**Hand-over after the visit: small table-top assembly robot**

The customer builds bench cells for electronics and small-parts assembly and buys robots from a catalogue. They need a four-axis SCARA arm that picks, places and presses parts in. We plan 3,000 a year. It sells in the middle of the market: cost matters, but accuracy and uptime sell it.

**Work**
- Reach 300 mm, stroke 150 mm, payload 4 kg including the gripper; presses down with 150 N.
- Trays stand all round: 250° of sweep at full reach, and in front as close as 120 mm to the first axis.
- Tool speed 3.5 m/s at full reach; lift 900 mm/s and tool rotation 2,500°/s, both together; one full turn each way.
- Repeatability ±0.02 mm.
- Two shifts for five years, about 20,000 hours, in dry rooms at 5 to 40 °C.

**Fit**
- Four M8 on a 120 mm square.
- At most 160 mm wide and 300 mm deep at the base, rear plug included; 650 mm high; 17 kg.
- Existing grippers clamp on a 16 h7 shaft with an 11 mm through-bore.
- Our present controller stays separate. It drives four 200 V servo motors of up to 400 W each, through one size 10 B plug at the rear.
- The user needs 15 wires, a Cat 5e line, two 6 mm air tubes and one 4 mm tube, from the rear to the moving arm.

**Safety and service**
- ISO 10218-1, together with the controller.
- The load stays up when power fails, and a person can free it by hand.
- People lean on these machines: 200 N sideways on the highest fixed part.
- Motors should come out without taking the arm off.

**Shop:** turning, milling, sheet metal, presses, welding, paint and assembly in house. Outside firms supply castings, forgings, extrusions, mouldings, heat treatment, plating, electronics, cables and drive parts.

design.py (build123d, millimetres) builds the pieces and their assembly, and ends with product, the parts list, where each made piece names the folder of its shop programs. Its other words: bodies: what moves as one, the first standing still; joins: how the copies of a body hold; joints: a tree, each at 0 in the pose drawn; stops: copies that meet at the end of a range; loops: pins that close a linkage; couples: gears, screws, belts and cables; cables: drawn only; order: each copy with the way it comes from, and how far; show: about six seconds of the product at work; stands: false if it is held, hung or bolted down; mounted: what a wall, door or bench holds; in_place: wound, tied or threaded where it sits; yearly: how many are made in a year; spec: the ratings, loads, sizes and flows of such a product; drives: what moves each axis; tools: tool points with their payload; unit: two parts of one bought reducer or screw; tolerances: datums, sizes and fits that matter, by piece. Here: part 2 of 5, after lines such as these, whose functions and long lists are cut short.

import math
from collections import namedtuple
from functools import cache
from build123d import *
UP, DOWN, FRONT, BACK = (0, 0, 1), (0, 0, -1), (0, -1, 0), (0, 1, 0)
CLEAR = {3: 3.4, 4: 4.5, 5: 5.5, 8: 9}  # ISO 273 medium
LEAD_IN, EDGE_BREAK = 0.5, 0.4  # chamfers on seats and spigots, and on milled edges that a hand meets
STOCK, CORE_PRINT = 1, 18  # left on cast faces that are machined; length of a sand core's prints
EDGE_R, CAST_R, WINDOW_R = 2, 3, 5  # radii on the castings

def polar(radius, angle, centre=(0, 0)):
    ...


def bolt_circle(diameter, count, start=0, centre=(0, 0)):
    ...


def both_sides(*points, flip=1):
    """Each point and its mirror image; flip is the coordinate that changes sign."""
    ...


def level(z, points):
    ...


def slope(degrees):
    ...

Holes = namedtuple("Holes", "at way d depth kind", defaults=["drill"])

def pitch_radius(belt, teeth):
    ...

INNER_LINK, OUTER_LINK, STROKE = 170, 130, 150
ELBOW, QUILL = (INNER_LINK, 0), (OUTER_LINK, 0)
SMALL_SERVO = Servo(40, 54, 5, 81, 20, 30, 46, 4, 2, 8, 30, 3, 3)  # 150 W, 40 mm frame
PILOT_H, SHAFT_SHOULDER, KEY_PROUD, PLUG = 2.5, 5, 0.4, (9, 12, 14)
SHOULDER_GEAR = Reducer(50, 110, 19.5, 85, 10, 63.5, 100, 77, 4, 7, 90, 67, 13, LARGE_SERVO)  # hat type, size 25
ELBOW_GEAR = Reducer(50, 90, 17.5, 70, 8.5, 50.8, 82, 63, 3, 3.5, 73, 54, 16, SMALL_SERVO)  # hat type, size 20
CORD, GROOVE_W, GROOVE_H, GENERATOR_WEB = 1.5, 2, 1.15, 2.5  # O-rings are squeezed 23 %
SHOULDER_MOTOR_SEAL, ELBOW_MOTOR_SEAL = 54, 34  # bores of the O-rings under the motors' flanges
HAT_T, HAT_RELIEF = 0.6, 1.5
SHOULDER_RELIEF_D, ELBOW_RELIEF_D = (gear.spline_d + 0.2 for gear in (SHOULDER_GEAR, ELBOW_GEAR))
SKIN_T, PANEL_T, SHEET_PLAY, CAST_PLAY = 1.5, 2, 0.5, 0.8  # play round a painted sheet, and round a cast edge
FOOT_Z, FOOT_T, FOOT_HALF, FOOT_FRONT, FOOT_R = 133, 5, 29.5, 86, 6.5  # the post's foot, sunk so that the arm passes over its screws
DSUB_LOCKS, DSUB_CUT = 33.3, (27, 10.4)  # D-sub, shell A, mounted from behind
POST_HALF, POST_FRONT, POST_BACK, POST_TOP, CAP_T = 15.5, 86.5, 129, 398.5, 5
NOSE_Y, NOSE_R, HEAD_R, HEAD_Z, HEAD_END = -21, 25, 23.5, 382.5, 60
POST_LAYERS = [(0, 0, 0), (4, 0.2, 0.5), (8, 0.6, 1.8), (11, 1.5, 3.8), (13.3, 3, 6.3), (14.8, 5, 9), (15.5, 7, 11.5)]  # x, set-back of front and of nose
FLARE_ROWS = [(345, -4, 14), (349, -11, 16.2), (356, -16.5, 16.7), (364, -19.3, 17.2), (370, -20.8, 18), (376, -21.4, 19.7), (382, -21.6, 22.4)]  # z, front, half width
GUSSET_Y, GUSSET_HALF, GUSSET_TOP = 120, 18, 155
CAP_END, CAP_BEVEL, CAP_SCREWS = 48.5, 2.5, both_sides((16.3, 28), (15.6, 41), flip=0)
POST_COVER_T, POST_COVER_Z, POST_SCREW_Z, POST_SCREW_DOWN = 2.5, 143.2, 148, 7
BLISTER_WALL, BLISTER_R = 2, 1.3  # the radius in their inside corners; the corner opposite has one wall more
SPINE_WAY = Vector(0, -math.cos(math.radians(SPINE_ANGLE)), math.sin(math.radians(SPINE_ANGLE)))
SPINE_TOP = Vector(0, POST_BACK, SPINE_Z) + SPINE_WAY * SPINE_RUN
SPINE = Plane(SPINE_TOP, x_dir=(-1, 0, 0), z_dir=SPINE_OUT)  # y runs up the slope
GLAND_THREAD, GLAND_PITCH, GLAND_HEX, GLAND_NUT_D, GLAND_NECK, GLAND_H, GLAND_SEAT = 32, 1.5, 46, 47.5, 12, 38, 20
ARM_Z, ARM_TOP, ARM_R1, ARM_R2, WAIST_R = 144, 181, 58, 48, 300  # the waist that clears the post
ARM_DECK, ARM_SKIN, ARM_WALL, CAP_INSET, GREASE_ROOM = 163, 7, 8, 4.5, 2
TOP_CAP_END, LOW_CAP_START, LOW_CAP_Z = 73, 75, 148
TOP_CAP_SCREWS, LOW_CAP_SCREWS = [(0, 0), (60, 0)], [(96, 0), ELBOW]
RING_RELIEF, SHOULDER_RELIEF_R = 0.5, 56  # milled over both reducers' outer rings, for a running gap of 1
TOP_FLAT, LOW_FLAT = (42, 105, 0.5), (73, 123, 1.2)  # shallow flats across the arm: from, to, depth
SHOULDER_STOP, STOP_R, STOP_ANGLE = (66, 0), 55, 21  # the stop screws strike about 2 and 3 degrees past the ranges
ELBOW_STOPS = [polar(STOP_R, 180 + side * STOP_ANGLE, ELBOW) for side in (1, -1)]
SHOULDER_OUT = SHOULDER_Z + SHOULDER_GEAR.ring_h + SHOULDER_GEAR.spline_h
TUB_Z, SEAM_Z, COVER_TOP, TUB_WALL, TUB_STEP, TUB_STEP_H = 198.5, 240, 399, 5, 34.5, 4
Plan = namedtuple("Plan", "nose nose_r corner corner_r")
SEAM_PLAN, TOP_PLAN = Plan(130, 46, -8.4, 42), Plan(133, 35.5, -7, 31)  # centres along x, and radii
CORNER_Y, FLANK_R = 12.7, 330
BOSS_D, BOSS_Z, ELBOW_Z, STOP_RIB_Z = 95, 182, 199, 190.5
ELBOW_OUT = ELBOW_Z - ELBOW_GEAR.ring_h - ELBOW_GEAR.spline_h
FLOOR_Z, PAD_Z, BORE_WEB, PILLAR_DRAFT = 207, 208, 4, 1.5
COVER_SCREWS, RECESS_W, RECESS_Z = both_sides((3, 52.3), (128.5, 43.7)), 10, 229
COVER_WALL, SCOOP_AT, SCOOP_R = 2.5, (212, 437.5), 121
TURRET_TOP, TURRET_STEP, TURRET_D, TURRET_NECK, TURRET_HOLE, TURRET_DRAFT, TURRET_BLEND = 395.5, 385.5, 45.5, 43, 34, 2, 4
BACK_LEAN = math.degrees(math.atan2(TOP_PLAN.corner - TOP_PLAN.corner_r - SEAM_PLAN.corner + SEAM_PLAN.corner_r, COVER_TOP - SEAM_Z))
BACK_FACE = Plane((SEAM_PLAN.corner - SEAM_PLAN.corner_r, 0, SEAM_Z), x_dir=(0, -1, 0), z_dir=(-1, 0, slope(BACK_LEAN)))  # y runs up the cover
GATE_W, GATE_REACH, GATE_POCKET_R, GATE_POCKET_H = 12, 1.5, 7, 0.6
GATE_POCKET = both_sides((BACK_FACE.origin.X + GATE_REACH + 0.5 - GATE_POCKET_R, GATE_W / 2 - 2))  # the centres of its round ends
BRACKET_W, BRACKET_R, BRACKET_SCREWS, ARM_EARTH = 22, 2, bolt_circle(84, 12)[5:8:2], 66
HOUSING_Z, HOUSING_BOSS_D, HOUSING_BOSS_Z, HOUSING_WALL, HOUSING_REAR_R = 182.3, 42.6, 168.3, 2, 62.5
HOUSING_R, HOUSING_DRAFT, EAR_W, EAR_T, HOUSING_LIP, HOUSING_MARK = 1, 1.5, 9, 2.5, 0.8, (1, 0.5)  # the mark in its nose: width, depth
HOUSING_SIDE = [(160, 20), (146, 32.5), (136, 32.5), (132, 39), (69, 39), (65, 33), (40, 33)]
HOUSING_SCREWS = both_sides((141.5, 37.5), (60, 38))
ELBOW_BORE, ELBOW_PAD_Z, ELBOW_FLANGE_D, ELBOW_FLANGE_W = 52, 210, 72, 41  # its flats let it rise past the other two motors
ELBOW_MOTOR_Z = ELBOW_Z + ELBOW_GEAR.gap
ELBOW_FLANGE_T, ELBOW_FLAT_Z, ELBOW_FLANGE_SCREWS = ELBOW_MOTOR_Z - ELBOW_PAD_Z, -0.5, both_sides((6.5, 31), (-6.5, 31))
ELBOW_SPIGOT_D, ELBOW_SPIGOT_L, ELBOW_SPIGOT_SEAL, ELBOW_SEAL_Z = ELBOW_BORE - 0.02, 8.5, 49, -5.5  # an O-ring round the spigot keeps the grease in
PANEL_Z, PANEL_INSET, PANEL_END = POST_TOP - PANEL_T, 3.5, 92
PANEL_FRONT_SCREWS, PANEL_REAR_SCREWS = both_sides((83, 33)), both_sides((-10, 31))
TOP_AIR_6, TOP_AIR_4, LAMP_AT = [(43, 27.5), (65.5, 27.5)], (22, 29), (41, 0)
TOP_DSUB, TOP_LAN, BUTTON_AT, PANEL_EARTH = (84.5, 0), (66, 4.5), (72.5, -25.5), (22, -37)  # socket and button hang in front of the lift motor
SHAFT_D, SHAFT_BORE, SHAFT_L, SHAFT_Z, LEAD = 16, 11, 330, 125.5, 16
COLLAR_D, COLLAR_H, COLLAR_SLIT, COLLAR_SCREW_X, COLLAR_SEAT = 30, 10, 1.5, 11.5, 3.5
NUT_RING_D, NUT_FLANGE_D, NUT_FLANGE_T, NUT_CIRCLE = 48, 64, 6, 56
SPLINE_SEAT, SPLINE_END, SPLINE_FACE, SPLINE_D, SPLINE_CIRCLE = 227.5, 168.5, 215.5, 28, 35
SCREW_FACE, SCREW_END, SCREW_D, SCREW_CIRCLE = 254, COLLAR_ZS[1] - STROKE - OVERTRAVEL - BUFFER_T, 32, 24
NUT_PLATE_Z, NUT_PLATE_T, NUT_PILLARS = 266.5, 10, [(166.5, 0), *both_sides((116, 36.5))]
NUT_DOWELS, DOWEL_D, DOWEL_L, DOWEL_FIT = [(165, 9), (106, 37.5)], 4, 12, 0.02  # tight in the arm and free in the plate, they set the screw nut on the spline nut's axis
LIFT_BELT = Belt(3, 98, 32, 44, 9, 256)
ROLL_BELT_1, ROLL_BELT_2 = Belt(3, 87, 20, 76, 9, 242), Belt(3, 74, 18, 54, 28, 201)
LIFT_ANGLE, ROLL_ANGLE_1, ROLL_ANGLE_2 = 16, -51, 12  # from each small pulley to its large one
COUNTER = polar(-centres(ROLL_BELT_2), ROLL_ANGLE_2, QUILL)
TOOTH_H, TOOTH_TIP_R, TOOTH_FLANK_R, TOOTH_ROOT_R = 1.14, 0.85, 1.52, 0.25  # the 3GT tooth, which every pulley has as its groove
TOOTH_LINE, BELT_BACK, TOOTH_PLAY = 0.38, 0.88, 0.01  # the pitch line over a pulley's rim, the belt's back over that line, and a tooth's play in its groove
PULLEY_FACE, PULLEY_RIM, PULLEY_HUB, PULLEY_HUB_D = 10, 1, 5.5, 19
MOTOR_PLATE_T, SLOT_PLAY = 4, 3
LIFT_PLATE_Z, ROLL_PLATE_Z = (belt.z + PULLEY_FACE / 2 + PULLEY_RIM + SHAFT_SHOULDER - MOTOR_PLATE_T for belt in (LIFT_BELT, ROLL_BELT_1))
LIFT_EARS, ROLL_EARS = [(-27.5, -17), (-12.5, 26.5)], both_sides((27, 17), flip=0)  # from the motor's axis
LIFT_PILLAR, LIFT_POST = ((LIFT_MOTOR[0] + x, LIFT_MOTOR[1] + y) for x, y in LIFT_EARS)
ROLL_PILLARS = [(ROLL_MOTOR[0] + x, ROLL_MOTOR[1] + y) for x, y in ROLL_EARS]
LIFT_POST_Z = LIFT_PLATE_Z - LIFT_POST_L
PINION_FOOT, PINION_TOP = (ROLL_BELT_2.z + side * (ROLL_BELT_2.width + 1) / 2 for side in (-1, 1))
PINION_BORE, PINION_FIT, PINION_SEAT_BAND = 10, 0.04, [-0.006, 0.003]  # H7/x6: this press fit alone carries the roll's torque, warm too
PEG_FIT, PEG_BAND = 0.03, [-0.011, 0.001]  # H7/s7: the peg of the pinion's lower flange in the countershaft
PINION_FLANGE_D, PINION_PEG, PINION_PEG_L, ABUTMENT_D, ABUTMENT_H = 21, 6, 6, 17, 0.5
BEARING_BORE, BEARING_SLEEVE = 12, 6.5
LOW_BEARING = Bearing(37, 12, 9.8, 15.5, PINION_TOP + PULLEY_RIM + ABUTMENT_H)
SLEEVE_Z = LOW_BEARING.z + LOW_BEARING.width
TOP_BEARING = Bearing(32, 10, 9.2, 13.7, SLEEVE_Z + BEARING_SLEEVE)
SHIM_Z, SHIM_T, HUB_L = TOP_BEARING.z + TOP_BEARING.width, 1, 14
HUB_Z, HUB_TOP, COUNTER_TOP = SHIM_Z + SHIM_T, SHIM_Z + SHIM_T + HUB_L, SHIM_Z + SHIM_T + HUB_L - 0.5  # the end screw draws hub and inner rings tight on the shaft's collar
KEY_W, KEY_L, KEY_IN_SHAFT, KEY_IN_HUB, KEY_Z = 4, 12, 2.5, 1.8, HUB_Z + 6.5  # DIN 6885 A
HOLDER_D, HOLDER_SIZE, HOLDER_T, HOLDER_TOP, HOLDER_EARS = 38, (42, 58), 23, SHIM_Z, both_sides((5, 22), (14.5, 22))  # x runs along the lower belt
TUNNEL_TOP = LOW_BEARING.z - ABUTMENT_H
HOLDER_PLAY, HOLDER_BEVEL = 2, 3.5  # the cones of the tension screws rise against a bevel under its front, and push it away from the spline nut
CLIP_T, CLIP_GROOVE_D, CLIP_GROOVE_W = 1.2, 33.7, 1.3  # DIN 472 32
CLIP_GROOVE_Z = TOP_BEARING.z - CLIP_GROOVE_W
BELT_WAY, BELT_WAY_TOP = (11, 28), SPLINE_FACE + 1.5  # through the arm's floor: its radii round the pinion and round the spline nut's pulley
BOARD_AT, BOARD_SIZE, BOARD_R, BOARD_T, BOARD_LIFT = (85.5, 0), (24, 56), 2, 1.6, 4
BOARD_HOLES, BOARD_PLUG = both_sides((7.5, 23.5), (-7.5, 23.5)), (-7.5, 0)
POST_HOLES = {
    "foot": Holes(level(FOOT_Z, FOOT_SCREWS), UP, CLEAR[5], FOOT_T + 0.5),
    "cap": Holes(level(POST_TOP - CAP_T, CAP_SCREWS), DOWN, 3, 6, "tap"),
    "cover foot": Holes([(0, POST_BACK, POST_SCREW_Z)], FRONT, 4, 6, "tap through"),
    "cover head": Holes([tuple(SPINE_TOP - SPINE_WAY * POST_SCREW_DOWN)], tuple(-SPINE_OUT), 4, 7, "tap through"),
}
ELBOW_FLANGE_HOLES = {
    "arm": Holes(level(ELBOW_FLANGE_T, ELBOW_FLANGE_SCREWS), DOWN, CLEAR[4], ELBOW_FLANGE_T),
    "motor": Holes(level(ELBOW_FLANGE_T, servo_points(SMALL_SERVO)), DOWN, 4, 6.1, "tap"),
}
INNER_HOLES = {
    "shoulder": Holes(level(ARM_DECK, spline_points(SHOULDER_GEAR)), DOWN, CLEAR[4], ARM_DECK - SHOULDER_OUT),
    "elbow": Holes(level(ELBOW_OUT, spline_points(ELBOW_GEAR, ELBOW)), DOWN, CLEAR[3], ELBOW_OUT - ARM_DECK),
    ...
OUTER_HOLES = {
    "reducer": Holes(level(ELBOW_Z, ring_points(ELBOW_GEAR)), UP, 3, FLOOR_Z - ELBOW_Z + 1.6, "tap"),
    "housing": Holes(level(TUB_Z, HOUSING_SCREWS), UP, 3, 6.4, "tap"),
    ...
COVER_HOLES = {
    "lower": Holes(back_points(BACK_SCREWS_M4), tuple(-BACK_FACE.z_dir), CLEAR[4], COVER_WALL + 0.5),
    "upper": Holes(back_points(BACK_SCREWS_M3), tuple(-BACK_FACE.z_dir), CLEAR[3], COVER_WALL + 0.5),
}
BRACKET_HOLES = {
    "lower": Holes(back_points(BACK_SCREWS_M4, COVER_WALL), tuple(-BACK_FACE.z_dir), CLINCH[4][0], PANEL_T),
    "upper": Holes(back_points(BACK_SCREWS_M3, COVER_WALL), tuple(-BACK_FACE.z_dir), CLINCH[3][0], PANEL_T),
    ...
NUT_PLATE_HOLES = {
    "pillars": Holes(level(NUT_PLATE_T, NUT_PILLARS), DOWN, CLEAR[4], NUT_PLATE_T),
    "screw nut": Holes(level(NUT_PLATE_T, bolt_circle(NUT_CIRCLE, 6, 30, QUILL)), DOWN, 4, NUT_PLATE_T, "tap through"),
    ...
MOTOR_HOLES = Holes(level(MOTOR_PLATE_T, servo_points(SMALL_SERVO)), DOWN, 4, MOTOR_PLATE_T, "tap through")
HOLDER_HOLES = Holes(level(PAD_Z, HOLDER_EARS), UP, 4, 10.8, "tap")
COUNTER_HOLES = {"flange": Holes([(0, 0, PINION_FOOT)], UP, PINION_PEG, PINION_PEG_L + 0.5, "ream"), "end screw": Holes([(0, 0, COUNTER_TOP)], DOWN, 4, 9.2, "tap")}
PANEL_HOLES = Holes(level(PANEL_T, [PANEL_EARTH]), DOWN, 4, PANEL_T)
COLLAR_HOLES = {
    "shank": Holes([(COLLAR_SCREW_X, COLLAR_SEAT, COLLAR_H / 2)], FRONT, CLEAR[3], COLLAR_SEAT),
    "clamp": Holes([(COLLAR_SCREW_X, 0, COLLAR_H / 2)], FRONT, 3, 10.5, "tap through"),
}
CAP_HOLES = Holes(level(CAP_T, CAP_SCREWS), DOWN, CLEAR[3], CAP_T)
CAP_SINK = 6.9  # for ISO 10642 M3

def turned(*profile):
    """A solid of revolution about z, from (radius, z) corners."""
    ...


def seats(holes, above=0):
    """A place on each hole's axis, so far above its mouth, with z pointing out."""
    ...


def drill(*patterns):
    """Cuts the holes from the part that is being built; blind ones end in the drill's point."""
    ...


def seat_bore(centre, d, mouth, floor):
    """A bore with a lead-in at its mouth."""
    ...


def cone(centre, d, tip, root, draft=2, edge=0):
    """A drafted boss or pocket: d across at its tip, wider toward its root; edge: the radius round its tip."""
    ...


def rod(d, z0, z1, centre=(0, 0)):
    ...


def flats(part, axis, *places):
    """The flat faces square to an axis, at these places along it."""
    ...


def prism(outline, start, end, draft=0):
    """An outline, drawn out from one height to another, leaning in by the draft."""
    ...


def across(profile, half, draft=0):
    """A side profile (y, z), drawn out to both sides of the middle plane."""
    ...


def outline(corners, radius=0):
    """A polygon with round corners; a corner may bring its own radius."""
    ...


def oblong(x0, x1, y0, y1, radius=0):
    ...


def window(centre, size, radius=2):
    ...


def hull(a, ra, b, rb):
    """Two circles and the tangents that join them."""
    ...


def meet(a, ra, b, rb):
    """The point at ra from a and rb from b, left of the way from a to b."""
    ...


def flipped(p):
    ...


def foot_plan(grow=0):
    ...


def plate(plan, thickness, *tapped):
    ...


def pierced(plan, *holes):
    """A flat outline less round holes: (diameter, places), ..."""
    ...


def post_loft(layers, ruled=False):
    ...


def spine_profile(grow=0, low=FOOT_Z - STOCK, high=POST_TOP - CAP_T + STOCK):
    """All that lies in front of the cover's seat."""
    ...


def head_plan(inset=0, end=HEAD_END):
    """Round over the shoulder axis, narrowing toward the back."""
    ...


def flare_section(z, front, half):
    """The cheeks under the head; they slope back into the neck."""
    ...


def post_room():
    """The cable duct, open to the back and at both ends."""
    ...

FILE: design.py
@cache
def post_outside():
    with BuildPart() as post:
        add(post_loft(POST_LAYERS))
        add(Solid.make_loft([flare_section(*row) for row in FLARE_ROWS]))
        add(Solid.make_loft([Pos(0, 0, z) * head_plan(inset, HEAD_END - inset / 2).outer_wire() for z, inset in ((HEAD_Z - 3, 3.6), (HEAD_Z, 0), (POST_TOP, 0))], True))
        add(across(oblong(POST_FRONT - 4.3, POST_FRONT + 3, 212, 248), 7.5, 3))  # pads for the user's ties
        add(across(outline([(43, 331), (67, 323.5), (69, 330), (45, 336)]), 7.5, 3))
        add(prism(foot_plan(), FOOT_Z - 2 * STOCK, FOOT_Z + FOOT_T))
        gusset = both_sides((POST_HALF - 0.5, GUSSET_TOP), (GUSSET_HALF, FOOT_Z + FOOT_T - 1), flip=0)
        add(Plane.XZ * prism(outline([gusset[k] for k in (0, 1, 3, 2)]), -POST_BACK - 1, -GUSSET_Y))
        add(across(spine_profile(), 40), mode=Mode.INTERSECT)
    return post.part


def make_post():
    with BuildPart() as post:
        add(post_outside())
        add(post_room(), mode=Mode.SUBTRACT)
        split(bisect_by=Plane.XY.offset(FOOT_Z))
        split(bisect_by=Plane.XY.offset(POST_TOP - CAP_T), keep=Keep.BOTTOM)
        drill(*POST_HOLES.values())
    return post.part


def cap_plan():
    plan = head_plan(0, CAP_END)
    return plan.fillet_2d(2, plan.vertices().group_by(Axis.Y)[-1])


def make_post_cap():
    with BuildPart() as cap:
        extrude(cap_plan(), CAP_T, dir=UP)
        split(bisect_by=Plane((0, CAP_END - CAP_BEVEL, CAP_T), z_dir=(0, 1, 1)), keep=Keep.BOTTOM)  # its end slopes toward the cover
        Hole(GLAND_THREAD / 2)  # M32 x 1.5
        with Locations(*CAP_HOLES.at):
            CounterSinkHole(CAP_HOLES.d / 2, CAP_SINK / 2, counter_sink_angle=90)
    return cap.part


def post_blisters(wall=0):
    """Two blisters that give the harness room; with a wall, their hollows."""
    t, w, below = POST_COVER_T - wall, 1.6 * wall, -1 if wall else 1
    low = outline([(POST_BACK + below, 184 + w), (POST_BACK + t + 8, 198 + w / 2), (POST_BACK + t + 8, 226 - w / 2), (POST_BACK + below, 240 - w)])
    high = outline([(below, -60 + w), (t + 8, -52.5 + w), (t + 7, -23 - w / 2), (below, -14 - w)])
    half = 11 - wall
    sides = lambda profile: Solid.make_loft([Plane.YZ.offset(x) * profile.outer_wire() for x in (-half, half)])
    wedge = lambda base: prism(outline([(-half, base - 2), (half, base - 2), (half - 1.5, base + 14), (1.5 - half, base + 14)]), -100, 300)
    on_slope = Plane(SPINE_TOP, x_dir=(1, 0, 0), z_dir=SPINE_WAY).location
    rounded = lambda blister: blister.fillet(BLISTER_R + BLISTER_WALL - wall, blister.edges() - blister.faces().sort_by(Axis.Y)[0].edges())
    return [rounded((sides(low) & wedge(POST_BACK)).solid()), on_slope * rounded((sides(high) & wedge(0)).solid())]


def post_cover_side(inner, half):
    """All that lies in front of the cover's outer or inner face, with the blisters blended into it."""
    with BuildPart() as side:
        add(across(spine_profile(0 if inner else POST_COVER_T, FOOT_Z - 30, POST_TOP + 40), half))
        add(post_blisters(BLISTER_WALL * inner))
        fillet(side.edges(Select.NEW), BLISTER_R + BLISTER_WALL * inner)
    return side.part


@cache
def post_cover_moulding():
    with BuildPart() as cover:
        add(post_cover_side(False, POST_HALF))
        add(post_cover_side(True, 20), mode=Mode.SUBTRACT)
        split(bisect_by=Plane.XY.offset(POST_COVER_Z))
        add(SPINE * prism(oblong(-20, 20, 0, 100), -20, 20), mode=Mode.SUBTRACT)
    return cover.part


def make_post_cover():
    with BuildPart() as cover:
        add(post_cover_moulding())
        drill(*post_cover_holes())
    return cover.part


def post_cover_holes():
    return [Holes([tuple(seats(h, POST_COVER_T)[0].position)], h.way, CLEAR[4], POST_COVER_T) for h in (POST_HOLES["cover foot"], POST_HOLES["cover head"])]


# ================================================================ inner arm
def arm_plan(inset=0, start=None, end=None, radius=6.5):
    """Two round ends and a waist; cut off at start or end, with round corners."""
    a, b, r1, r2 = Vector(0, 0), Vector(*ELBOW), ARM_R1 - inset, ARM_R2 - inset
    c = meet(a, ARM_R1 + WAIST_R, b, ARM_R2 + WAIST_R)
    p, q = c.normalized() * r1, b + (c - b).normalized() * r2
    with BuildSketch(mode=Mode.PRIVATE) as plan:
        with BuildLine():
            ThreePointArc(p, (-r1, 0), flipped(p))
            RadiusArc(flipped(p), flipped(q), WAIST_R + inset)
            ThreePointArc(flipped(q), (INNER_LINK + r2, 0), q)
            RadiusArc(q, p, WAIST_R + inset)
        make_face()
        if start or end:
            add(oblong(start or -100, end or 300, -100, 100), mode=Mode.INTERSECT)
            fillet([v for v in plan.vertices() if abs(v.X - (start or end)) < 0.01], radius)
    return plan.face()


def arm_well_plan():
    """The well over the shoulder's screws, round the boss of the cap's second screw."""
    with BuildSketch(mode=Mode.PRIVATE) as well:
        add(arm_plan(ARM_WALL, end=TOP_CAP_END - 4))
        add(oblong(TOP_CAP_SCREWS[1][0] - 6, INNER_LINK, -7, 7, 6), mode=Mode.SUBTRACT)
        fillet([v for v in well.vertices() if v.X > TOP_CAP_END - 5 and abs(v.Y) < 8], 4)
    return well.face()


def arm_bay_plan():
    """One of the two bays under the waist, beside the middle rib."""
    with BuildSketch(mode=Mode.PRIVATE) as bay:
        add(arm_plan(ARM_WALL, start=LOW_CAP_START + 4, radius=4))
        add(oblong(0, INNER_LINK - 45, 3.5, 60), mode=Mode.INTERSECT)
        add(oblong(ELBOW_STOPS[0][0] - 9, INNER_LINK, 0, 60), mode=Mode.SUBTRACT)
        fillet([v for v in bay.vertices() if v.Y < 4 or v.X > 100], 4)
    return bay.face()


@cache
def inner_arm_casting():
    with BuildPart() as arm:
        add(prism(arm_plan(), ARM_Z - STOCK, ARM_TOP, 1))
        fillet(arm.edges().group_by(Axis.Z)[-1], 1.5)
        well = prism(arm_well_plan(), ARM_TOP + 1, ARM_DECK + STOCK, 2)
        add(well.fillet(3, well.edges().group_by(Axis.Z)[0]), mode=Mode.SUBTRACT)
        add(cone(TOP_CAP_SCREWS[0], 12, ARM_TOP - SKIN_T + STOCK, ARM_DECK, 3))
        bay = prism(arm_bay_plan(), ARM_Z - 2, ARM_TOP - ARM_SKIN, 2)
        bay = bay.fillet(2.5, bay.edges().group_by(Axis.Z)[-1])
        add([bay, bay.mirror(Plane.XZ)], mode=Mode.SUBTRACT)
        add(cone(ELBOW, 2 * (ARM_R2 - ARM_WALL) - 1.5, ARM_DECK - STOCK, ARM_Z - 2, edge=2.5), mode=Mode.SUBTRACT)
        add([cone(at, 12, LOW_CAP_Z - STOCK, root, 3) for at, root in zip(LOW_CAP_SCREWS, (ARM_TOP - 2, ARM_DECK))])
        for at, gear, floor, mouth in (((0, 0), SHOULDER_GEAR, SHOULDER_OUT, ARM_Z - 2), (ELBOW, ELBOW_GEAR, ELBOW_OUT, ARM_TOP + 1)):
            out = math.copysign(1, mouth - floor)
            add(cone(at, gear.spline_d - 3 * STOCK, floor + out * STOCK, mouth, edge=EDGE_R), mode=Mode.SUBTRACT)  # seat of the circular spline
            add(cone(at, gear.pitch_d - 2, floor - out * GREASE_ROOM, mouth, 5, EDGE_R), mode=Mode.SUBTRACT)
    return arm.part


def head_track(gear):
    """Inner and outer radius of the face that is cut for a circle of screw heads."""
    return gear.spline_circle / 2 - 5, gear.spline_circle / 2 + 5


def band(centre, radii, z0, z1):
    return Pos(*centre) * turned((radii[0], z0), (radii[1], z0), (radii[1], z1), (radii[0], z1))


def on_rim(edge, plan):
    return plan.outer_wire().distance_to((edge.center().X, edge.center().Y, 0)) < 0.1


def make_inner_arm():
    with BuildPart() as arm:
        add(inner_arm_casting())
        split(bisect_by=Plane.XY.offset(ARM_Z))  # underside
        low, high = ARM_Z + RING_RELIEF, ARM_TOP - RING_RELIEF
        add([rod(2 * SHOULDER_RELIEF_R, ARM_Z - 1, low), rod(2 * ARM_R2, high, ARM_TOP + 1, ELBOW)], mode=Mode.SUBTRACT)
        add([prism(oblong(*LOW_FLAT[:2], -70, 70), ARM_Z - 1, ARM_Z + LOW_FLAT[2]), prism(oblong(*TOP_FLAT[:2], -70, 70), ARM_TOP - TOP_FLAT[2], ARM_TOP + 1)], mode=Mode.SUBTRACT)
        add([seat_bore((0, 0), SHOULDER_GEAR.spline_d, low, SHOULDER_OUT), seat_bore(ELBOW, ELBOW_GEAR.spline_d, high, ELBOW_OUT)], mode=Mode.SUBTRACT)
        add([band((0, 0), head_track(SHOULDER_GEAR), ARM_DECK, ARM_DECK + 3), band(ELBOW, head_track(ELBOW_GEAR), ARM_DECK - 3, ARM_DECK)], mode=Mode.SUBTRACT)
        add(prism(arm_plan(CAP_INSET, end=TOP_CAP_END), ARM_TOP - SKIN_T, ARM_TOP + 1), mode=Mode.SUBTRACT)
        add(prism(arm_plan(CAP_INSET, start=LOW_CAP_START), ARM_Z - 1, LOW_CAP_Z), mode=Mode.SUBTRACT)
        underside = [e for face in flats(arm, Axis.Z, ARM_Z) for e in face.outer_wire().edges()]
        in_flat = [e for face in flats(arm, Axis.Z, ARM_Z + LOW_FLAT[2]) for e in face.edges() if on_rim(e, arm_plan()) or on_rim(e, arm_plan(CAP_INSET, start=LOW_CAP_START))]
        top_recess = [e for face in flats(arm, Axis.Z, ARM_TOP, ARM_TOP - TOP_FLAT[2]) for e in face.edges() if on_rim(e, arm_plan(CAP_INSET, end=TOP_CAP_END))]
        chamfer(underside + in_flat + top_recess, EDGE_BREAK)
        drill(*INNER_HOLES.values())
    return arm.part


def top_cap_plan():
    return pierced(arm_plan(CAP_INSET + SHEET_PLAY, end=TOP_CAP_END - SHEET_PLAY), (CLEAR[4], TOP_CAP_SCREWS))


def make_top_cap():
    return plate(top_cap_plan(), SKIN_T)


def lower_cap_plan():
    return pierced(arm_plan(CAP_INSET + SHEET_PLAY, start=LOW_CAP_START + SHEET_PLAY), (CLEAR[4], LOW_CAP_SCREWS))


def make_lower_cap():
    return plate(lower_cap_plan(), SKIN_T)


# ================================================================ outer arm
def shell_plan(z=SEAM_Z, inset=0, end=None, radius=4):
    """The cover's outline at a height: a round nose, bowed flanks, round corners and a flat back."""
    t = (z - SEAM_Z) / (COVER_TOP - SEAM_Z)
    size = Plan(*(low + t * (high - low) for low, high in zip(SEAM_PLAN, TOP_PLAN)))
    nose, corner = Vector(size.nose, 0), Vector(size.corner, CORNER_Y)
    c = meet(nose, FLANK_R - size.nose_r, corner, FLANK_R - size.corner_r)
    p, q = (c + (centre - c).normalized() * (FLANK_R - inset) for centre in (nose, corner))
    back = corner - Vector(size.corner_r - inset, 0)
    with BuildSketch(mode=Mode.PRIVATE) as plan:
        with BuildLine():
            ThreePointArc(flipped(p), (size.nose + size.nose_r - inset, 0), p)
            RadiusArc(p, q, inset - FLANK_R)
            RadiusArc(q, back, inset - size.corner_r)
            Line(back, flipped(back))
            RadiusArc(flipped(back), flipped(q), inset - size.corner_r)
            RadiusArc(flipped(q), flipped(p), inset - FLANK_R)
        make_face()
        if end:
            add(oblong(-100, end, -100, 100), mode=Mode.INTERSECT)
            fillet([v for v in plan.vertices() if abs(v.X - end) < 0.01], radius)
    return plan.face()


def recess_plan(x, y, grow=0):
    """A slot from a cover screw out through the flank."""
    r = RECESS_W / 2 + grow
    return oblong(x - r, x + r, *sorted((y - math.copysign(r - 0.8, y), y + math.copysign(25, y))), r - 0.5)


Pillar = namedtuple("Pillar", "places top d")  # with two places, it has a dowel beside its screw
TALL_PILLARS = [Pillar([LIFT_PILLAR], LIFT_PLATE_Z, 11), *(Pillar([at], ROLL_PLATE_Z, 11) for at in ROLL_PILLARS),
                Pillar([NUT_PILLARS[0], NUT_DOWELS[0]], NUT_PLATE_Z, 8.5), Pillar([NUT_PILLARS[1], NUT_DOWELS[1]], NUT_PLATE_Z, 10), Pillar(NUT_PILLARS[2:], NUT_PLATE_Z, 10)]
POST_BOSS, BRACKET_PILLARS = Pillar([LIFT_POST], LIFT_POST_Z, 8), [Pillar([at], SEAM_Z, 10) for at in BRACKET_SCREWS]
ON_HOLDER = Location((*COUNTER, 0), ROLL_ANGLE_2)


def pillar_plan(pillar, grow=0):
    r = pillar.d / 2 + grow
    return hull(pillar.places[0], r, pillar.places[1], r) if len(pillar.places) > 1 else Pos(*pillar.places[0]) * Face(Wire.make_circle(r))


def pillar_body(pillar):
    return prism(pillar_plan(pillar), pillar.top + STOCK, FLOOR_Z - 1, -PILLAR_DRAFT)


def pillar_island(pillar, grow=0):
    """What the cutter leaves standing round a pillar when it mills the rim."""
    return pillar_plan(pillar, (pillar.top + STOCK - SEAM_Z) * slope(PILLAR_DRAFT) + 0.2 + grow)


def pillar_webs():
    """Outlines of the webs that tie the pillars to the wall, and to a cover screw's boss where one stands beside them."""
    rear, front, nose = COVER_SCREWS[0][0], COVER_SCREWS[-1][0], NUT_PILLARS[0][0]
    outward = lambda y: sorted((y, math.copysign(62, y)))
    return [*(oblong(rear if x < 30 else x - 4.5, x + 4.5, *outward(y)) for x, y in (LIFT_PILLAR, *ROLL_PILLARS)), *(oblong(x - (13 if y > 0 else 4), front, *outward(y)) for x, y in NUT_PILLARS[1:]),
            outline([(nose, -3.5), (nose + 12, -13), (nose + 12, 20), (nose - 1.5, 12)]), *(oblong(-60, x, y - 4, y + 4) for x, y in BRACKET_SCREWS)]

def elbow_pad_plan():
    """What is milled flat under the elbow motor's flange; it ends at the boss of the lift plate's post."""
    with BuildSketch(mode=Mode.PRIVATE) as pad:
        Circle(ELBOW_FLANGE_D / 2 + 0.5)
        add(oblong(ELBOW_BORE / 2 + 1, 60, -60, 60), mode=Mode.SUBTRACT)
        fillet([v for v in pad.vertices() if v.X > 0], 9.5)
    return pad.face()


def holder_pad_plan(grow=0):
    """The milled pad that the bearing holder slides on."""
    x, y = HOLDER_SIZE[0] / 2 + HOLDER_PLAY / 2 + 1.5 + grow, HOLDER_SIZE[1] / 2 + 3 + grow
    return ON_HOLDER * outline([(-x, -y, 15 + grow), (x, -y), (x, y), (-x, y, 15 + grow)], 9.5 + grow)


def belt_way_plan():
    return hull(polar(-HOLDER_PLAY / 2, ROLL_ANGLE_2, COUNTER), BELT_WAY[0], QUILL, BELT_WAY[1])


def holder_slots():
    """The holder's screws go in from below, inside the belt housing."""
    return [ON_HOLDER * hull((x - HOLDER_PLAY / 2, y), CLEAR[4] / 2, (x + HOLDER_PLAY / 2, y), CLEAR[4] / 2) for x, y in HOLDER_EARS]


@cache
def outer_arm_casting():
    rim = SEAM_Z + STOCK
    with BuildPart() as arm:
        add(prism(shell_plan(), rim, TUB_Z, 1.3))
        add(Plane.XZ * prism(outline([(-70, TUB_Z - 2), (TUB_STEP + 2, TUB_Z - 2), (TUB_STEP - 1, TUB_Z + TUB_STEP_H), (-70, TUB_Z + TUB_STEP_H)]), -80, 80), mode=Mode.SUBTRACT)
        fillet([e for e in arm.edges() if e.bounding_box().max.Z < TUB_Z + TUB_STEP_H + 0.1 and e.bounding_box().size.Z < 0.1 and e.bounding_box().size.X + (e.center().X < -40) > 0.5], 1.2)
        add(turned((0, BOSS_Z), (BOSS_D / 2 - 0.2, BOSS_Z), (BOSS_D / 2 + 0.3, TUB_Z + TUB_STEP_H + 1), (0, TUB_Z + TUB_STEP_H + 1)))
        fillet(arm.edges(Select.NEW), 1.5)
        add(prism(outline([(25, -39, 0), (STOP_R + 6.8, -5), (STOP_R + 6.8, 5), (25, 39, 0)], 7), TUB_Z + 1, STOP_RIB_Z, 2))  # carries the stop screw, and spreads into the boss
        room = prism(shell_plan(inset=TUB_WALL), rim + 1, FLOOR_Z, 2)
        add(room.fillet(3, room.edges().group_by(Axis.Z)[0]), mode=Mode.SUBTRACT)
        # inside
        within = prism(shell_plan(inset=2), rim + 1, TUB_Z, 1.3)
        add([prism(recess_plan(*at, 4.5), FLOOR_Z - 1, rim, 1.5) & within for at in COVER_SCREWS])
        add([prism(web, rim, FLOOR_Z - 1, -PILLAR_DRAFT) & within for web in pillar_webs()])
        add([pillar_body(pillar) for pillar in (*TALL_PILLARS, POST_BOSS, *BRACKET_PILLARS)])
        add([cone((0, 0), ELBOW_FLANGE_D, ELBOW_PAD_Z + STOCK, FLOOR_Z - 1, 10), prism(holder_pad_plan(-0.5), PAD_Z + STOCK, FLOOR_Z - 1, -10)])
        add(cone(QUILL, NUT_FLANGE_D, SPLINE_SEAT + STOCK, FLOOR_Z - 1, 3))
        add([prism(oblong(x - 4, QUILL[0] + 5, *sorted((y * 0.7, y * 1.1)), CAST_R), SPLINE_SEAT - 0.5, FLOOR_Z - 1, -3) for x, y in NUT_PILLARS[1:]])  # tie the nut's boss to the wall
        add([prism(recess_plan(*at, 0.2), TUB_Z - 1, RECESS_Z, 0.7) for at in COVER_SCREWS], mode=Mode.SUBTRACT)
        add(cone((0, 0), ELBOW_GEAR.od - 3 * STOCK, ELBOW_Z - STOCK, BOSS_Z - 1, 1.5, EDGE_R), mode=Mode.SUBTRACT)
        add([cone(at, d - 3.5 * STOCK, under + BORE_WEB, SPLINE_SEAT + 2, edge=EDGE_R) for at, d, under in (((0, 0), SMALL_SERVO.pilot, TUB_Z), (QUILL, NUT_RING_D, TUB_Z + BORE_WEB))], mode=Mode.SUBTRACT)
    return arm.part


def make_outer_arm():
    with BuildPart() as arm:
        add(outer_arm_casting())
        add(prism(oblong(-70, 200, -80, 80) - [pillar_island(pillar) for pillar in TALL_PILLARS], SEAM_Z, SEAM_Z + 2), mode=Mode.SUBTRACT)  # rim
        add(prism(hull(GATE_POCKET[0], GATE_POCKET_R, GATE_POCKET[1], GATE_POCKET_R), SEAM_Z - GATE_POCKET_H, SEAM_Z + 1), mode=Mode.SUBTRACT)
        add([prism(pillar_plan(pillar, 1.5), pillar.top, pillar.top + 2) for pillar in (*TALL_PILLARS, POST_BOSS)], mode=Mode.SUBTRACT)
        add([prism(elbow_pad_plan(), ELBOW_PAD_Z, ELBOW_MOTOR_Z), prism(holder_pad_plan(), PAD_Z, SPLINE_SEAT + 2)], mode=Mode.SUBTRACT)
        add(cone(QUILL, NUT_FLANGE_D + 0.6, SPLINE_SEAT, NUT_PLATE_Z, 0), mode=Mode.SUBTRACT)
        add([seat_bore((0, 0), ELBOW_GEAR.od, BOSS_Z, ELBOW_Z), seat_bore((0, 0), ELBOW_BORE, ELBOW_PAD_Z, ELBOW_Z - 2), seat_bore(QUILL, NUT_RING_D, SPLINE_SEAT, TUB_Z)], mode=Mode.SUBTRACT)
        add(rod(ELBOW_RELIEF_D, ELBOW_Z - 1, ELBOW_Z + HAT_RELIEF), mode=Mode.SUBTRACT)  # relief over the diaphragm
        add([prism(belt_way_plan(), TUB_Z - 1, BELT_WAY_TOP), *(prism(slot, TUB_Z - 1, PAD_Z + STOCK) for slot in holder_slots())], mode=Mode.SUBTRACT)
        drill(*OUTER_HOLES.values())
    return arm.part


def elbow_flange_outside():
    """From the spigot's end to the motor's face; the flange's underside is z = 0."""
    s, r, c = ELBOW_SPIGOT_D / 2, ELBOW_FLANGE_D / 2, LEAD_IN
    return [(s - c, -ELBOW_SPIGOT_L), (s, c - ELBOW_SPIGOT_L), (s, 0), (r, 0), (r, ELBOW_FLANGE_T)]


def make_elbow_motor_flange():
    bore, flat, r = SMALL_SERVO.pilot / 2, ELBOW_FLANGE_W / 2, ELBOW_FLANGE_D / 2
    with BuildPart() as flange:
        with BuildSketch(Plane.XZ):
            Polygon((bore, -ELBOW_SPIGOT_L), *elbow_flange_outside(), (bore + LEAD_IN, ELBOW_FLANGE_T), (bore, ELBOW_FLANGE_T - LEAD_IN), align=None)
        revolve(axis=Axis.Z)
        add(band((0, 0), (ELBOW_BORE / 2 - GROOVE_H, r), ELBOW_SEAL_Z - GROOVE_W / 2, ELBOW_SEAL_Z + GROOVE_W / 2), mode=Mode.SUBTRACT)
        add([prism(oblong(*sorted((side * flat, side * (r + 1))), -r, r), ELBOW_FLAT_Z, ELBOW_FLANGE_T) for side in (1, -1)], mode=Mode.SUBTRACT)
        add(seal_groove(ELBOW_MOTOR_SEAL, ELBOW_FLANGE_T, -1), mode=Mode.SUBTRACT)
        drill(*ELBOW_FLANGE_HOLES.values())
    return flange.part


def turret(inset, top):
    """The chimney that the upper collar sinks into."""
    r, neck, low = TURRET_D / 2 - inset, TURRET_NECK / 2 - inset, 318
    return Pos(*QUILL) * turned((0, low), (r + (TURRET_STEP - low) * slope(TURRET_DRAFT), low), (r, TURRET_STEP - 0.8 - inset), (neck + 0.2, TURRET_STEP - inset / 2), (neck, top), (0, top))


@cache
def shell_body(inset, low, high, edge):
    with BuildPart() as shell:
        add(Solid.make_loft([Pos(0, 0, z) * shell_plan(z, inset).outer_wire() for z in (low, high)], True))
        with Locations(Location((SCOOP_AT[0], 0, SCOOP_AT[1]), (90, 0, 0))):
            Cylinder(SCOOP_R + inset, 200, mode=Mode.SUBTRACT)
        if edge:
            fillet([e for e in shell.edges() if e.bounding_box().min.Z > low + 20], edge)
    return shell.part


INSERT_D, INSERT_L, BOSS_R, BOSS_CORE = 5, 6, 4.2, 36  # brass inserts M4 in cored bosses


@cache
def cover_room():
    """What the mould's core forms: the inside, less the bosses."""
    with BuildPart() as room:
        add(shell_body(COVER_WALL, SEAM_Z - 2, PANEL_Z, 0.5))
        add(turret(COVER_WALL, TURRET_TOP - COVER_WALL))
        fillet(room.edges(Select.NEW), TURRET_BLEND + COVER_WALL)
        add([prism(oblong(x - BOSS_R, x + BOSS_R, *sorted((y - math.copysign(BOSS_R, y), y + math.copysign(30, y))), BOSS_R - 0.3), SEAM_Z, COVER_TOP, -0.55) for x, y in COVER_SCREWS], mode=Mode.SUBTRACT)
        add([cone(at, INSERT_D, SEAM_Z + INSERT_L + 0.5, SEAM_Z - 1, 0) for at in COVER_SCREWS])
        add([cone(at, 3.9, SEAM_Z + BOSS_CORE, SEAM_Z + INSERT_L, 0.6) & shell_body(1.6, SEAM_Z, PANEL_Z, 0) for at in COVER_SCREWS])  # cores out the bosses
    return room.part


@cache
def cover_outside():
    """What the mould's cavity forms: the outside, with the openings for the panel and the shaft."""
    with BuildPart() as cover:
        add(shell_body(0, SEAM_Z, COVER_TOP, 2))
        chimney = turret(0, TURRET_TOP)
        add(chimney.fillet(1.5, chimney.edges().filter_by(GeomType.CIRCLE).sort_by(Axis.Z)[-1:]))
        fillet(cover.edges(Select.NEW), TURRET_BLEND)
        add(prism(shell_plan(COVER_TOP, PANEL_INSET - SHEET_PLAY, PANEL_END + SHEET_PLAY), PANEL_Z - 0.01, COVER_TOP + 1), mode=Mode.SUBTRACT)
        add(cone(QUILL, TURRET_HOLE, TURRET_TOP - COVER_WALL - 0.01, TURRET_TOP + 1, 0), mode=Mode.SUBTRACT)
    return cover.part


def make_cover():
    with BuildPart() as cover:
        add(cover_outside())
        add(cover_room(), mode=Mode.SUBTRACT)
        drill(*COVER_HOLES.values())
    return cover.part


def housing_plan(inset=0):
    with BuildSketch(mode=Mode.PRIVATE) as plan:
        Polygon(*[(x, -y) for x, y in HOUSING_SIDE[::-1]], *HOUSING_SIDE, align=None)
        Circle(HOUSING_REAR_R, mode=Mode.SUBTRACT)
        fillet(plan.vertices(), 3)
        if inset:
            offset(amount=-inset)
    return plan.face()


def housing_body(inset):
    """Outside of the belt housing; with an inset, its hollow."""
    with BuildPart() as body:
        add(prism(housing_plan(inset), TUB_Z, HOUSING_Z + inset, HOUSING_DRAFT))
        fillet(body.edges().group_by(Axis.Z)[0], HOUSING_R)
        add(cone(QUILL, HOUSING_BOSS_D - 2 * inset, HOUSING_BOSS_Z + inset, HOUSING_Z + HOUSING_WALL + 1, HOUSING_DRAFT, HOUSING_R))
        fillet(body.edges(Select.NEW), HOUSING_R)
    return body.part


def make_belt_housing():
    with BuildPart() as housing:
        add(housing_body(0))
        with BuildSketch(Plane.XY.offset(TUB_Z)):  # ears
            with Locations(*[(x, y - math.copysign(EAR_W / 2, y)) for x, y in HOUSING_SCREWS]):
                RectangleRounded(EAR_W, 2 * EAR_W, EAR_W / 2 - 0.5)
        extrude(amount=-EAR_T)
        add(prism(housing_plan(-HOUSING_LIP) & oblong(HOUSING_SCREWS[-1][0], HOUSING_SCREWS[0][0], -50, 50), TUB_Z - EAR_T, TUB_Z))  # lip between the ears
        (nose, _), (wide, deep) = HOUSING_SIDE[0], HOUSING_MARK
        add(prism(oblong(nose - deep, nose + 1, -wide / 2, wide / 2), TUB_Z - EAR_T, HOUSING_Z - 1, -HOUSING_DRAFT), mode=Mode.SUBTRACT)
        add(housing_body(HOUSING_WALL), mode=Mode.SUBTRACT)
        with Locations((*QUILL, HOUSING_Z)):
            Hole(TURRET_HOLE / 2, HOUSING_Z - HOUSING_BOSS_Z + 1)
        drill(Holes(level(TUB_Z, HOUSING_SCREWS), DOWN, CLEAR[3], EAR_T))
    return housing.part


def panel_plan():
    plan = (shell_plan(COVER_TOP, PANEL_INSET, PANEL_END) - window(TOP_DSUB, DSUB_CUT[::-1])).face()
    locks = [(TOP_DSUB[0], TOP_DSUB[1] + side * DSUB_LOCKS / 2) for side in (1, -1)]
    barrels = [(GLAND_THREAD, [(0, 0)]), (14, TOP_AIR_6), (12, [TOP_AIR_4, BUTTON_AT]), (16, [LAMP_AT]), (20, [TOP_LAN])]
    return pierced(plan, (CLEAR[4], PANEL_FRONT_SCREWS + PANEL_REAR_SCREWS), (CLEAR[3], locks), *((d + SHEET_PLAY, places) for d, places in barrels))


def make_user_panel():
    return plate(panel_plan(), PANEL_T, PANEL_HOLES)


def bracket_back(z):
    """Where the bracket's back lies at a height: against the cover."""
    return BACK_FACE.origin.X + COVER_WALL / math.cos(math.radians(BACK_LEAN)) + (z - SEAM_Z) * slope(BACK_LEAN)


# where the foot and the fork begin to be flat
BRACKET_FOOT_X = bracket_back(SEAM_Z) + (BRACKET_R + PANEL_T) * slope(45 + BACK_LEAN / 2)
BRACKET_FORK_X = bracket_back(PANEL_Z) + (BRACKET_R + PANEL_T) * slope(45 - BACK_LEAN / 2)


def bracket_foot():
    w, (x, y) = BRACKET_W / 2, BRACKET_SCREWS[0]
    side = [(BRACKET_FOOT_X, w, 0), (x - 4.5, w, 1.5), (x - 4.5, y + 5), (x + 7, y + 5)]
    return pierced(outline([*((a, -b, *r) for a, b, *r in side), *side[::-1]], 3), (CLEAR[4], BRACKET_SCREWS))


def bracket_fork():
    w, (x, y) = BRACKET_W / 2, PANEL_REAR_SCREWS[0]
    side = [(BRACKET_FORK_X, w, 0), (BRACKET_FORK_X + 2, w, 1), (BRACKET_FORK_X + 5, 25), (x - 6, y + 6), (x + 6, y + 6), (x + 6, y - 6), (x - 4, y - 8), (-23, 9)]
    return outline([*((a, -b, *r) for a, b, *r in side), *side[::-1]], 2)


def make_bracket():
    t, r = PANEL_T, BRACKET_R
    inside = t / math.cos(math.radians(BACK_LEAN))
    with BuildPart() as bracket:
        with BuildSketch(Plane.XZ):
            add(outline([(BRACKET_FOOT_X + 1, SEAM_Z), (BRACKET_FOOT_X + 1, SEAM_Z + t), (bracket_back(SEAM_Z + t) + inside, SEAM_Z + t, r), (bracket_back(PANEL_Z - t) + inside, PANEL_Z - t, r),
                         (BRACKET_FORK_X + 1, PANEL_Z - t), (BRACKET_FORK_X + 1, PANEL_Z), (bracket_back(PANEL_Z), PANEL_Z, r + t), (bracket_back(SEAM_Z), SEAM_Z, r + t)]))
        extrude(amount=BRACKET_W / 2, both=True)
        add([prism(bracket_foot(), SEAM_Z, SEAM_Z + t), prism(bracket_fork(), PANEL_Z - t, PANEL_Z)])
        drill(*BRACKET_HOLES.values())
    return bracket.part


# ================================================================ lift and roll drives
LIFT_PLATE_EDGE = [(20.5, -20.5), (20.5, 20.5), (-5.5, 20.5), (-5.5, 32), (-21, 32), (-21, -9), (-34, -11, 5), (-34, -23, 5), (-21, -23), (-18, -20.5)]
ROLL_PLATE_EDGE = [(-20.5, -20.5), (11, -20.5), (20.5, -10), (20.5, 3), (33.5, 10, 5), (33.5, 23, 5), (-33.5, 23, 5), (-33.5, 10, 5), (-20.5, 3)]


def motor_plate_plan(edge, ears, belt_angle):
    """The slots run along the belt."""
    with BuildSketch(mode=Mode.PRIVATE) as plan:
        add(outline(edge, 3))
        Circle(SMALL_SERVO.pilot / 2 + 0.2, mode=Mode.SUBTRACT)
        with Locations(*ears):
            SlotCenterToCenter(SLOT_PLAY, CLEAR[4], rotation=belt_angle, mode=Mode.SUBTRACT)
    return plan.face()


def lift_plate_plan():
    return motor_plate_plan(LIFT_PLATE_EDGE, LIFT_EARS, LIFT_ANGLE)


def roll_plate_plan():
    return motor_plate_plan(ROLL_PLATE_EDGE, ROLL_EARS, ROLL_ANGLE_1)


def make_lift_motor_plate():
    return plate(lift_plate_plan(), MOTOR_PLATE_T, MOTOR_HOLES)


def make_roll_motor_plate():
    return plate(roll_plate_plan(), MOTOR_PLATE_T, MOTOR_HOLES)


def nut_plate_plan():
    rear, wide = BOARD_AT[0] - BOARD_SIZE[0] / 2, PANEL_FRONT_SCREWS[0][1] + 5
    (front, _), (x, y), _ = NUT_PILLARS
    side = [(rear, wide, 4), (x - 20, wide), (x - 16, y + 5.5), (x + 4, y + 5.5), (x + 9, 35.5), (front - 15, 35.5, 22), (front + 4.3, 14, 28)]
    return outline([*((a, -b, *r) for a, b, *r in side), *side[::-1]], 5)


def make_nut_plate():
    with BuildPart() as nut_plate:
        extrude(nut_plate_plan(), NUT_PLATE_T, dir=UP)
        add(seat_bore(QUILL, NUT_RING_D, NUT_PLATE_T, -1), mode=Mode.SUBTRACT)
        drill(*NUT_PLATE_HOLES.values())
    return nut_plate.part


def rim_radius(belt, teeth):
    return pitch_radius(belt, teeth) - TOOTH_LINE


def tooth_points():
    """A 3GT tooth from root to root, as the ends and middles of its five arcs: along the belt, and depth under the rim."""
    tip = (0, TOOTH_H - TOOTH_TIP_R)
    high, low = (math.degrees(math.asin(depth / apart)) for depth, apart in ((tip[1], TOOTH_FLANK_R - TOOTH_TIP_R), (TOOTH_ROOT_R, TOOTH_FLANK_R + TOOTH_ROOT_R)))
    flank = polar(TOOTH_TIP_R - TOOTH_FLANK_R, high, tip)
    root = polar(TOOTH_FLANK_R + TOOTH_ROOT_R, low, flank)
    side = [*(polar(TOOTH_FLANK_R, a, flank) for a in (high, (high + low) / 2, low)), *(polar(TOOTH_ROOT_R, a, root) for a in (225 + low / 2, 270))]
    return [*((-u, depth) for u, depth in side[::-1]), (0, TOOTH_H), *side]


def row_of_teeth(teeth):
    """The face inside a closed row of teeth, each given by its points."""
    edges = []
    for tooth, following in zip(teeth, teeth[1:] + teeth[:1]):
        edges += [*(Edge.make_three_point_arc(*tooth[k:k + 3]) for k in range(0, len(tooth) - 1, 2)), Edge.make_line(tooth[-1], following[0])]
    return Face(Wire(edges))


def toothed(belt, teeth, phase=0):
    """A pulley's section, with a tooth at the angle phase."""
    rim = rim_radius(belt, teeth)
    return row_of_teeth([[polar(rim - depth, phase + 360 * (k + 0.5) / teeth + math.degrees(u / (rim - depth))) for u, depth in tooth_points()] for k in range(teeth)])


NutPulley = namedtuple("NutPulley", "belt height face web seat under circle")  # face: the height at which the nut bears on it; seat and under: the bore that centres the nut, and the one below it
LIFT_PULLEY = NutPulley(LIFT_BELT, 12, 4, 4, SCREW_D + 0.02, 17.5, SCREW_CIRCLE)
ROLL_PULLEY = NutPulley(ROLL_BELT_2, 29.5, 29.5, 8, SPLINE_D + 0.02, 42, SPLINE_CIRCLE)


def pulley_holes(size):
    return Holes(level(size.face, bolt_circle(size.circle, 6)), DOWN, CLEAR[3], size.web)


def seat_floor(size):
    """A nut sits in a cup above the web, or passes through the web."""
    return size.face if size.face < size.height else size.face - size.web


def nut_pulley(size):
    """Screwed under a rotary nut, and centred on its body."""
    with BuildPart() as pulley:
        extrude(toothed(size.belt, size.belt.large), size.height, dir=UP)
        add([seat_bore((0, 0), size.seat, size.height, seat_floor(size)), rod(size.under, 0, seat_floor(size))], mode=Mode.SUBTRACT)
        drill(pulley_holes(size))
    return pulley.part


def make_screw_nut_pulley():
    return nut_pulley(LIFT_PULLEY)


def make_spline_nut_pulley():
    return nut_pulley(ROLL_PULLEY)


WHEEL_FOOT, WHEEL_TOP = (ROLL_BELT_1.z + side * (PULLEY_FACE + 1) / 2 for side in (-1, 1))
WHEEL_WEB, WHEEL_RECESS_D, BELL_D, BELL_BORE, WHEEL_HUB_D = 2.5, 61, 45, HOLDER_D + 2, 20  # its bell stands over the upper bearing, so that the belt pulls on that bearing's middle


def wheel_outside():
    """From the hub's end down to the teeth."""
    hub, bell, c = WHEEL_HUB_D / 2, BELL_D / 2, LEAD_IN
    return [(hub - c, HUB_TOP), (hub, HUB_TOP - c), (hub, HUB_Z + WHEEL_WEB), (bell - c, HUB_Z + WHEEL_WEB), (bell, HUB_Z + WHEEL_WEB - c), (bell, WHEEL_TOP)]


def wheel_inside():
    """From the open side up through the hub."""
    bore, web = BEARING_BORE / 2, WHEEL_TOP - WHEEL_WEB
    return [(WHEEL_RECESS_D / 2, WHEEL_FOOT), (WHEEL_RECESS_D / 2, web), (BELL_BORE / 2, web), (BELL_BORE / 2, HUB_Z), (bore + LEAD_IN, HUB_Z), (bore, HUB_Z + LEAD_IN), (bore, HUB_TOP)]


def make_large_counter_pulley():
    with BuildPart() as pulley:
        add(prism(toothed(ROLL_BELT_1, ROLL_BELT_1.large), WHEEL_FOOT, WHEEL_TOP))
        add(turned((0, HUB_TOP), *wheel_outside(), (0, WHEEL_TOP)))
        add(turned((0, WHEEL_FOOT), *wheel_inside(), (0, HUB_TOP)), mode=Mode.SUBTRACT)
        add(prism(oblong(0, BEARING_BORE / 2 + KEY_IN_HUB, -KEY_W / 2, KEY_W / 2), HUB_Z, HUB_TOP), mode=Mode.SUBTRACT)
    return pulley.part


JOURNAL_D, PULLEY_SEAT_D = BEARING_BORE + 0.01, BEARING_BORE - 0.01  # m5 under the bearings, g6 under the hub
KEY_FLOOR = BEARING_BORE / 2 - KEY_IN_SHAFT
ON_KEYWAY = Plane.YZ.offset(KEY_FLOOR).location * Pos(0, KEY_Z)


def make_key():
    with BuildPart() as key:
        with BuildSketch():
            SlotOverall(KEY_L, KEY_W, rotation=90)
        extrude(amount=KEY_W)
    return key.part


def countershaft_pinion_end(stock=0):
    """From the lower end to the collar's rim. The collar is the pinion's upper flange."""
    seat = (PINION_BORE + PINION_FIT) / 2
    return [(seat - LEAD_IN, PINION_FOOT), (seat + stock, PINION_FOOT + LEAD_IN + stock), (seat + stock, PINION_TOP), (PINION_FLANGE_D / 2, PINION_TOP)]


def countershaft_abutment():
    """From the face that the lower bearing's inner ring stands on to the collar's rim."""
    return [(ABUTMENT_D / 2, LOW_BEARING.z), (ABUTMENT_D / 2, PINION_TOP + PULLEY_RIM), (PINION_FLANGE_D / 2, PINION_TOP + PULLEY_RIM)]


def make_countershaft():
    j, s = JOURNAL_D / 2, PULLEY_SEAT_D / 2
    with BuildPart() as shaft:
        with BuildSketch(Plane.XZ):
            Polygon((0, PINION_FOOT), *countershaft_pinion_end(), *countershaft_abutment()[::-1], (j, LOW_BEARING.z), (j, SHIM_Z), (s, SHIM_Z), (s, COUNTER_TOP - LEAD_IN), (s - LEAD_IN, COUNTER_TOP),
                    (0, COUNTER_TOP), align=None)
        revolve(axis=Axis.Z)
        add(ON_KEYWAY * make_key(), mode=Mode.SUBTRACT)
        drill(*COUNTER_HOLES.values())
    return shaft.part


def make_pinion():
    with BuildPart() as pinion:
        add(prism(toothed(ROLL_BELT_2, ROLL_BELT_2.small), PINION_FOOT, PINION_TOP))
        add([seat_bore((0, 0), PINION_BORE, mouth, ROLL_BELT_2.z) for mouth in (PINION_FOOT, PINION_TOP)], mode=Mode.SUBTRACT)
    return pinion.part


def pinion_flange_profile():
    """From the peg's end to the flange's face; the peg is pressed into the countershaft."""
    peg, r = (PINION_PEG + PEG_FIT) / 2, PINION_FLANGE_D / 2
    return [(peg - LEAD_IN, PINION_PEG_L), (peg, PINION_PEG_L - LEAD_IN), (peg, 0), (r, 0), (r, -PULLEY_RIM)]


def make_pinion_flange():
    with BuildPart() as flange:
        with BuildSketch(Plane.XZ):
            Polygon((0, -PULLEY_RIM), *pinion_flange_profile()[::-1], (0, PINION_PEG_L), align=None)
        revolve(axis=Axis.Z)
    return flange.part


def holder_plan():
    x, y = (size / 2 for size in HOLDER_SIZE)
    return outline([(-x, -y, 12), (x, -y), (x, y), (-x, y, 12)], 3)


def holder_tunnel():
    """The lower belt leaves under the lower bearing."""
    return ON_HOLDER.inverse() * belt_way_plan()


def make_bearing_holder():
    """Both seats are bored from below. The step between them locates the lower bearing's outer ring, and a circlip the upper one's."""
    front, half = (size / 2 for size in HOLDER_SIZE)
    with BuildPart() as holder:
        add([prism(holder_plan(), PAD_Z, PAD_Z + HOLDER_T), rod(HOLDER_D, PAD_Z + HOLDER_T, HOLDER_TOP)])
        add([seat_bore((0, 0), LOW_BEARING.od, PAD_Z, SLEEVE_Z), seat_bore((0, 0), TOP_BEARING.od, HOLDER_TOP, SLEEVE_Z)], mode=Mode.SUBTRACT)
        add(rod(CLIP_GROOVE_D, CLIP_GROOVE_Z, TOP_BEARING.z), mode=Mode.SUBTRACT)
        extrude(Pos(0, 0, PAD_Z) * holder_tunnel(), TUNNEL_TOP - PAD_Z, dir=UP, mode=Mode.SUBTRACT)
        with BuildSketch(Plane.XZ):  # bevel for the tension screws
            Polygon((front - HOLDER_BEVEL, PAD_Z), (front + 1, PAD_Z), (front + 1, PAD_Z + HOLDER_BEVEL + 1), align=None)
        extrude(amount=half + 1, both=True, mode=Mode.SUBTRACT)
        drill(HOLDER_HOLES)
    return holder.part


def make_stop_collar():
    r, bore, c, mouth = COLLAR_D / 2, SHAFT_D / 2, LEAD_IN, (COLLAR_SCREW_X, COLLAR_D / 2, COLLAR_H / 2)
    with BuildPart() as collar:
        with BuildSketch(Plane.XZ):
            Polygon((bore + c, 0), (r - c, 0), (r, c), (r, COLLAR_H - c), (r - c, COLLAR_H), (bore + c, COLLAR_H), (bore, COLLAR_H - c), (bore, c), align=None)
        revolve(axis=Axis.Z)
        add(prism(oblong(0, r + 1, -COLLAR_SLIT / 2, COLLAR_SLIT / 2), 0, COLLAR_H), mode=Mode.SUBTRACT)
        drill(Holes([mouth], FRONT, 6, r - COLLAR_SEAT))  # for the clamp screw's head
        drill(COLLAR_HOLES["shank"])
        drill(COLLAR_HOLES["clamp"])
    return collar.part


def make_gyro_board():
    with BuildPart() as board:
        with BuildSketch():
            RectangleRounded(*BOARD_SIZE, BOARD_R)
            with Locations(*BOARD_HOLES):
                Circle(1.6, mode=Mode.SUBTRACT)
        extrude(amount=BOARD_T)
    return board.part


# ================================================================ bought: motors, reducers, brake
def hexagon(across_flats, z0, z1, turn=0):
    return prism(Face(Wire.make_polygon(bolt_circle(across_flats / math.cos(math.radians(30)), 6, turn))), z0, z1)


def plug_at(servo, encoder):
    """The middle of a motor's power or encoder plug; the motor's face is z = 0 and its shaft points up."""
    rear, side = servo.encoder - servo.length, -7 if servo.brake else 7
    return Vector((servo.square + PLUG[0]) / 2, -side if encoder else side, rear - servo.brake - 9 if encoder else rear + 9)


def servo_section(servo, inset=0):
    """Square, with its corners fluted for the key that turns the flange screws."""
    with BuildSketch(mode=Mode.PRIVATE) as section:
        Rectangle(servo.square - 2 * inset, servo.square - 2 * inset)
        Circle(servo.circle / 2, mode=Mode.INTERSECT)
        with PolarLocations(servo.circle / 2, 4, 45):
            Circle(servo.screw + 0.2, mode=Mode.SUBTRACT)
    return section.face()


def servo_plug(at):
    """A keyed socket with the lead's plug latched in it."""
    x, y, z = at
    w, d, h = (v / 2 for v in PLUG)
    return [prism(oblong(x - w - 1, x + w, y - d, y + d, 1), z - h, z + h), prism(oblong(x + w - 1, x + w + 1, y - 2, y + 2), z - 2, z + h - 1)]

@cache
def make_servo_case(servo):
    with BuildPart() as case:
        with BuildSketch():
            Rectangle(servo.square, servo.square)
            Circle(servo.corner / 2, mode=Mode.INTERSECT)
            with PolarLocations(servo.circle / 2, 4, 45):
                Circle(CLEAR[servo.screw] / 2, mode=Mode.SUBTRACT)
        extrude(amount=-servo.flange)
        add([prism(servo_section(servo), servo.encoder - servo.length, -servo.flange), rod(servo.pilot - 0.02, 0, PILOT_H), *servo_plug(plug_at(servo, False))])
        add([rod(servo.shaft + 0.06, servo.encoder - servo.length if servo.brake else -50, PILOT_H), rod(servo.square * 0.55 + 0.6, -45.05, -11.95)], mode=Mode.SUBTRACT)
    return case.part


@cache
def make_servo_encoder(servo):
    with BuildPart() as cap:
        add(prism(servo_section(servo, 0.5), -servo.length - servo.brake, servo.encoder - servo.length - servo.brake))
        add(servo_plug(plug_at(servo, True)))
    return cap.part
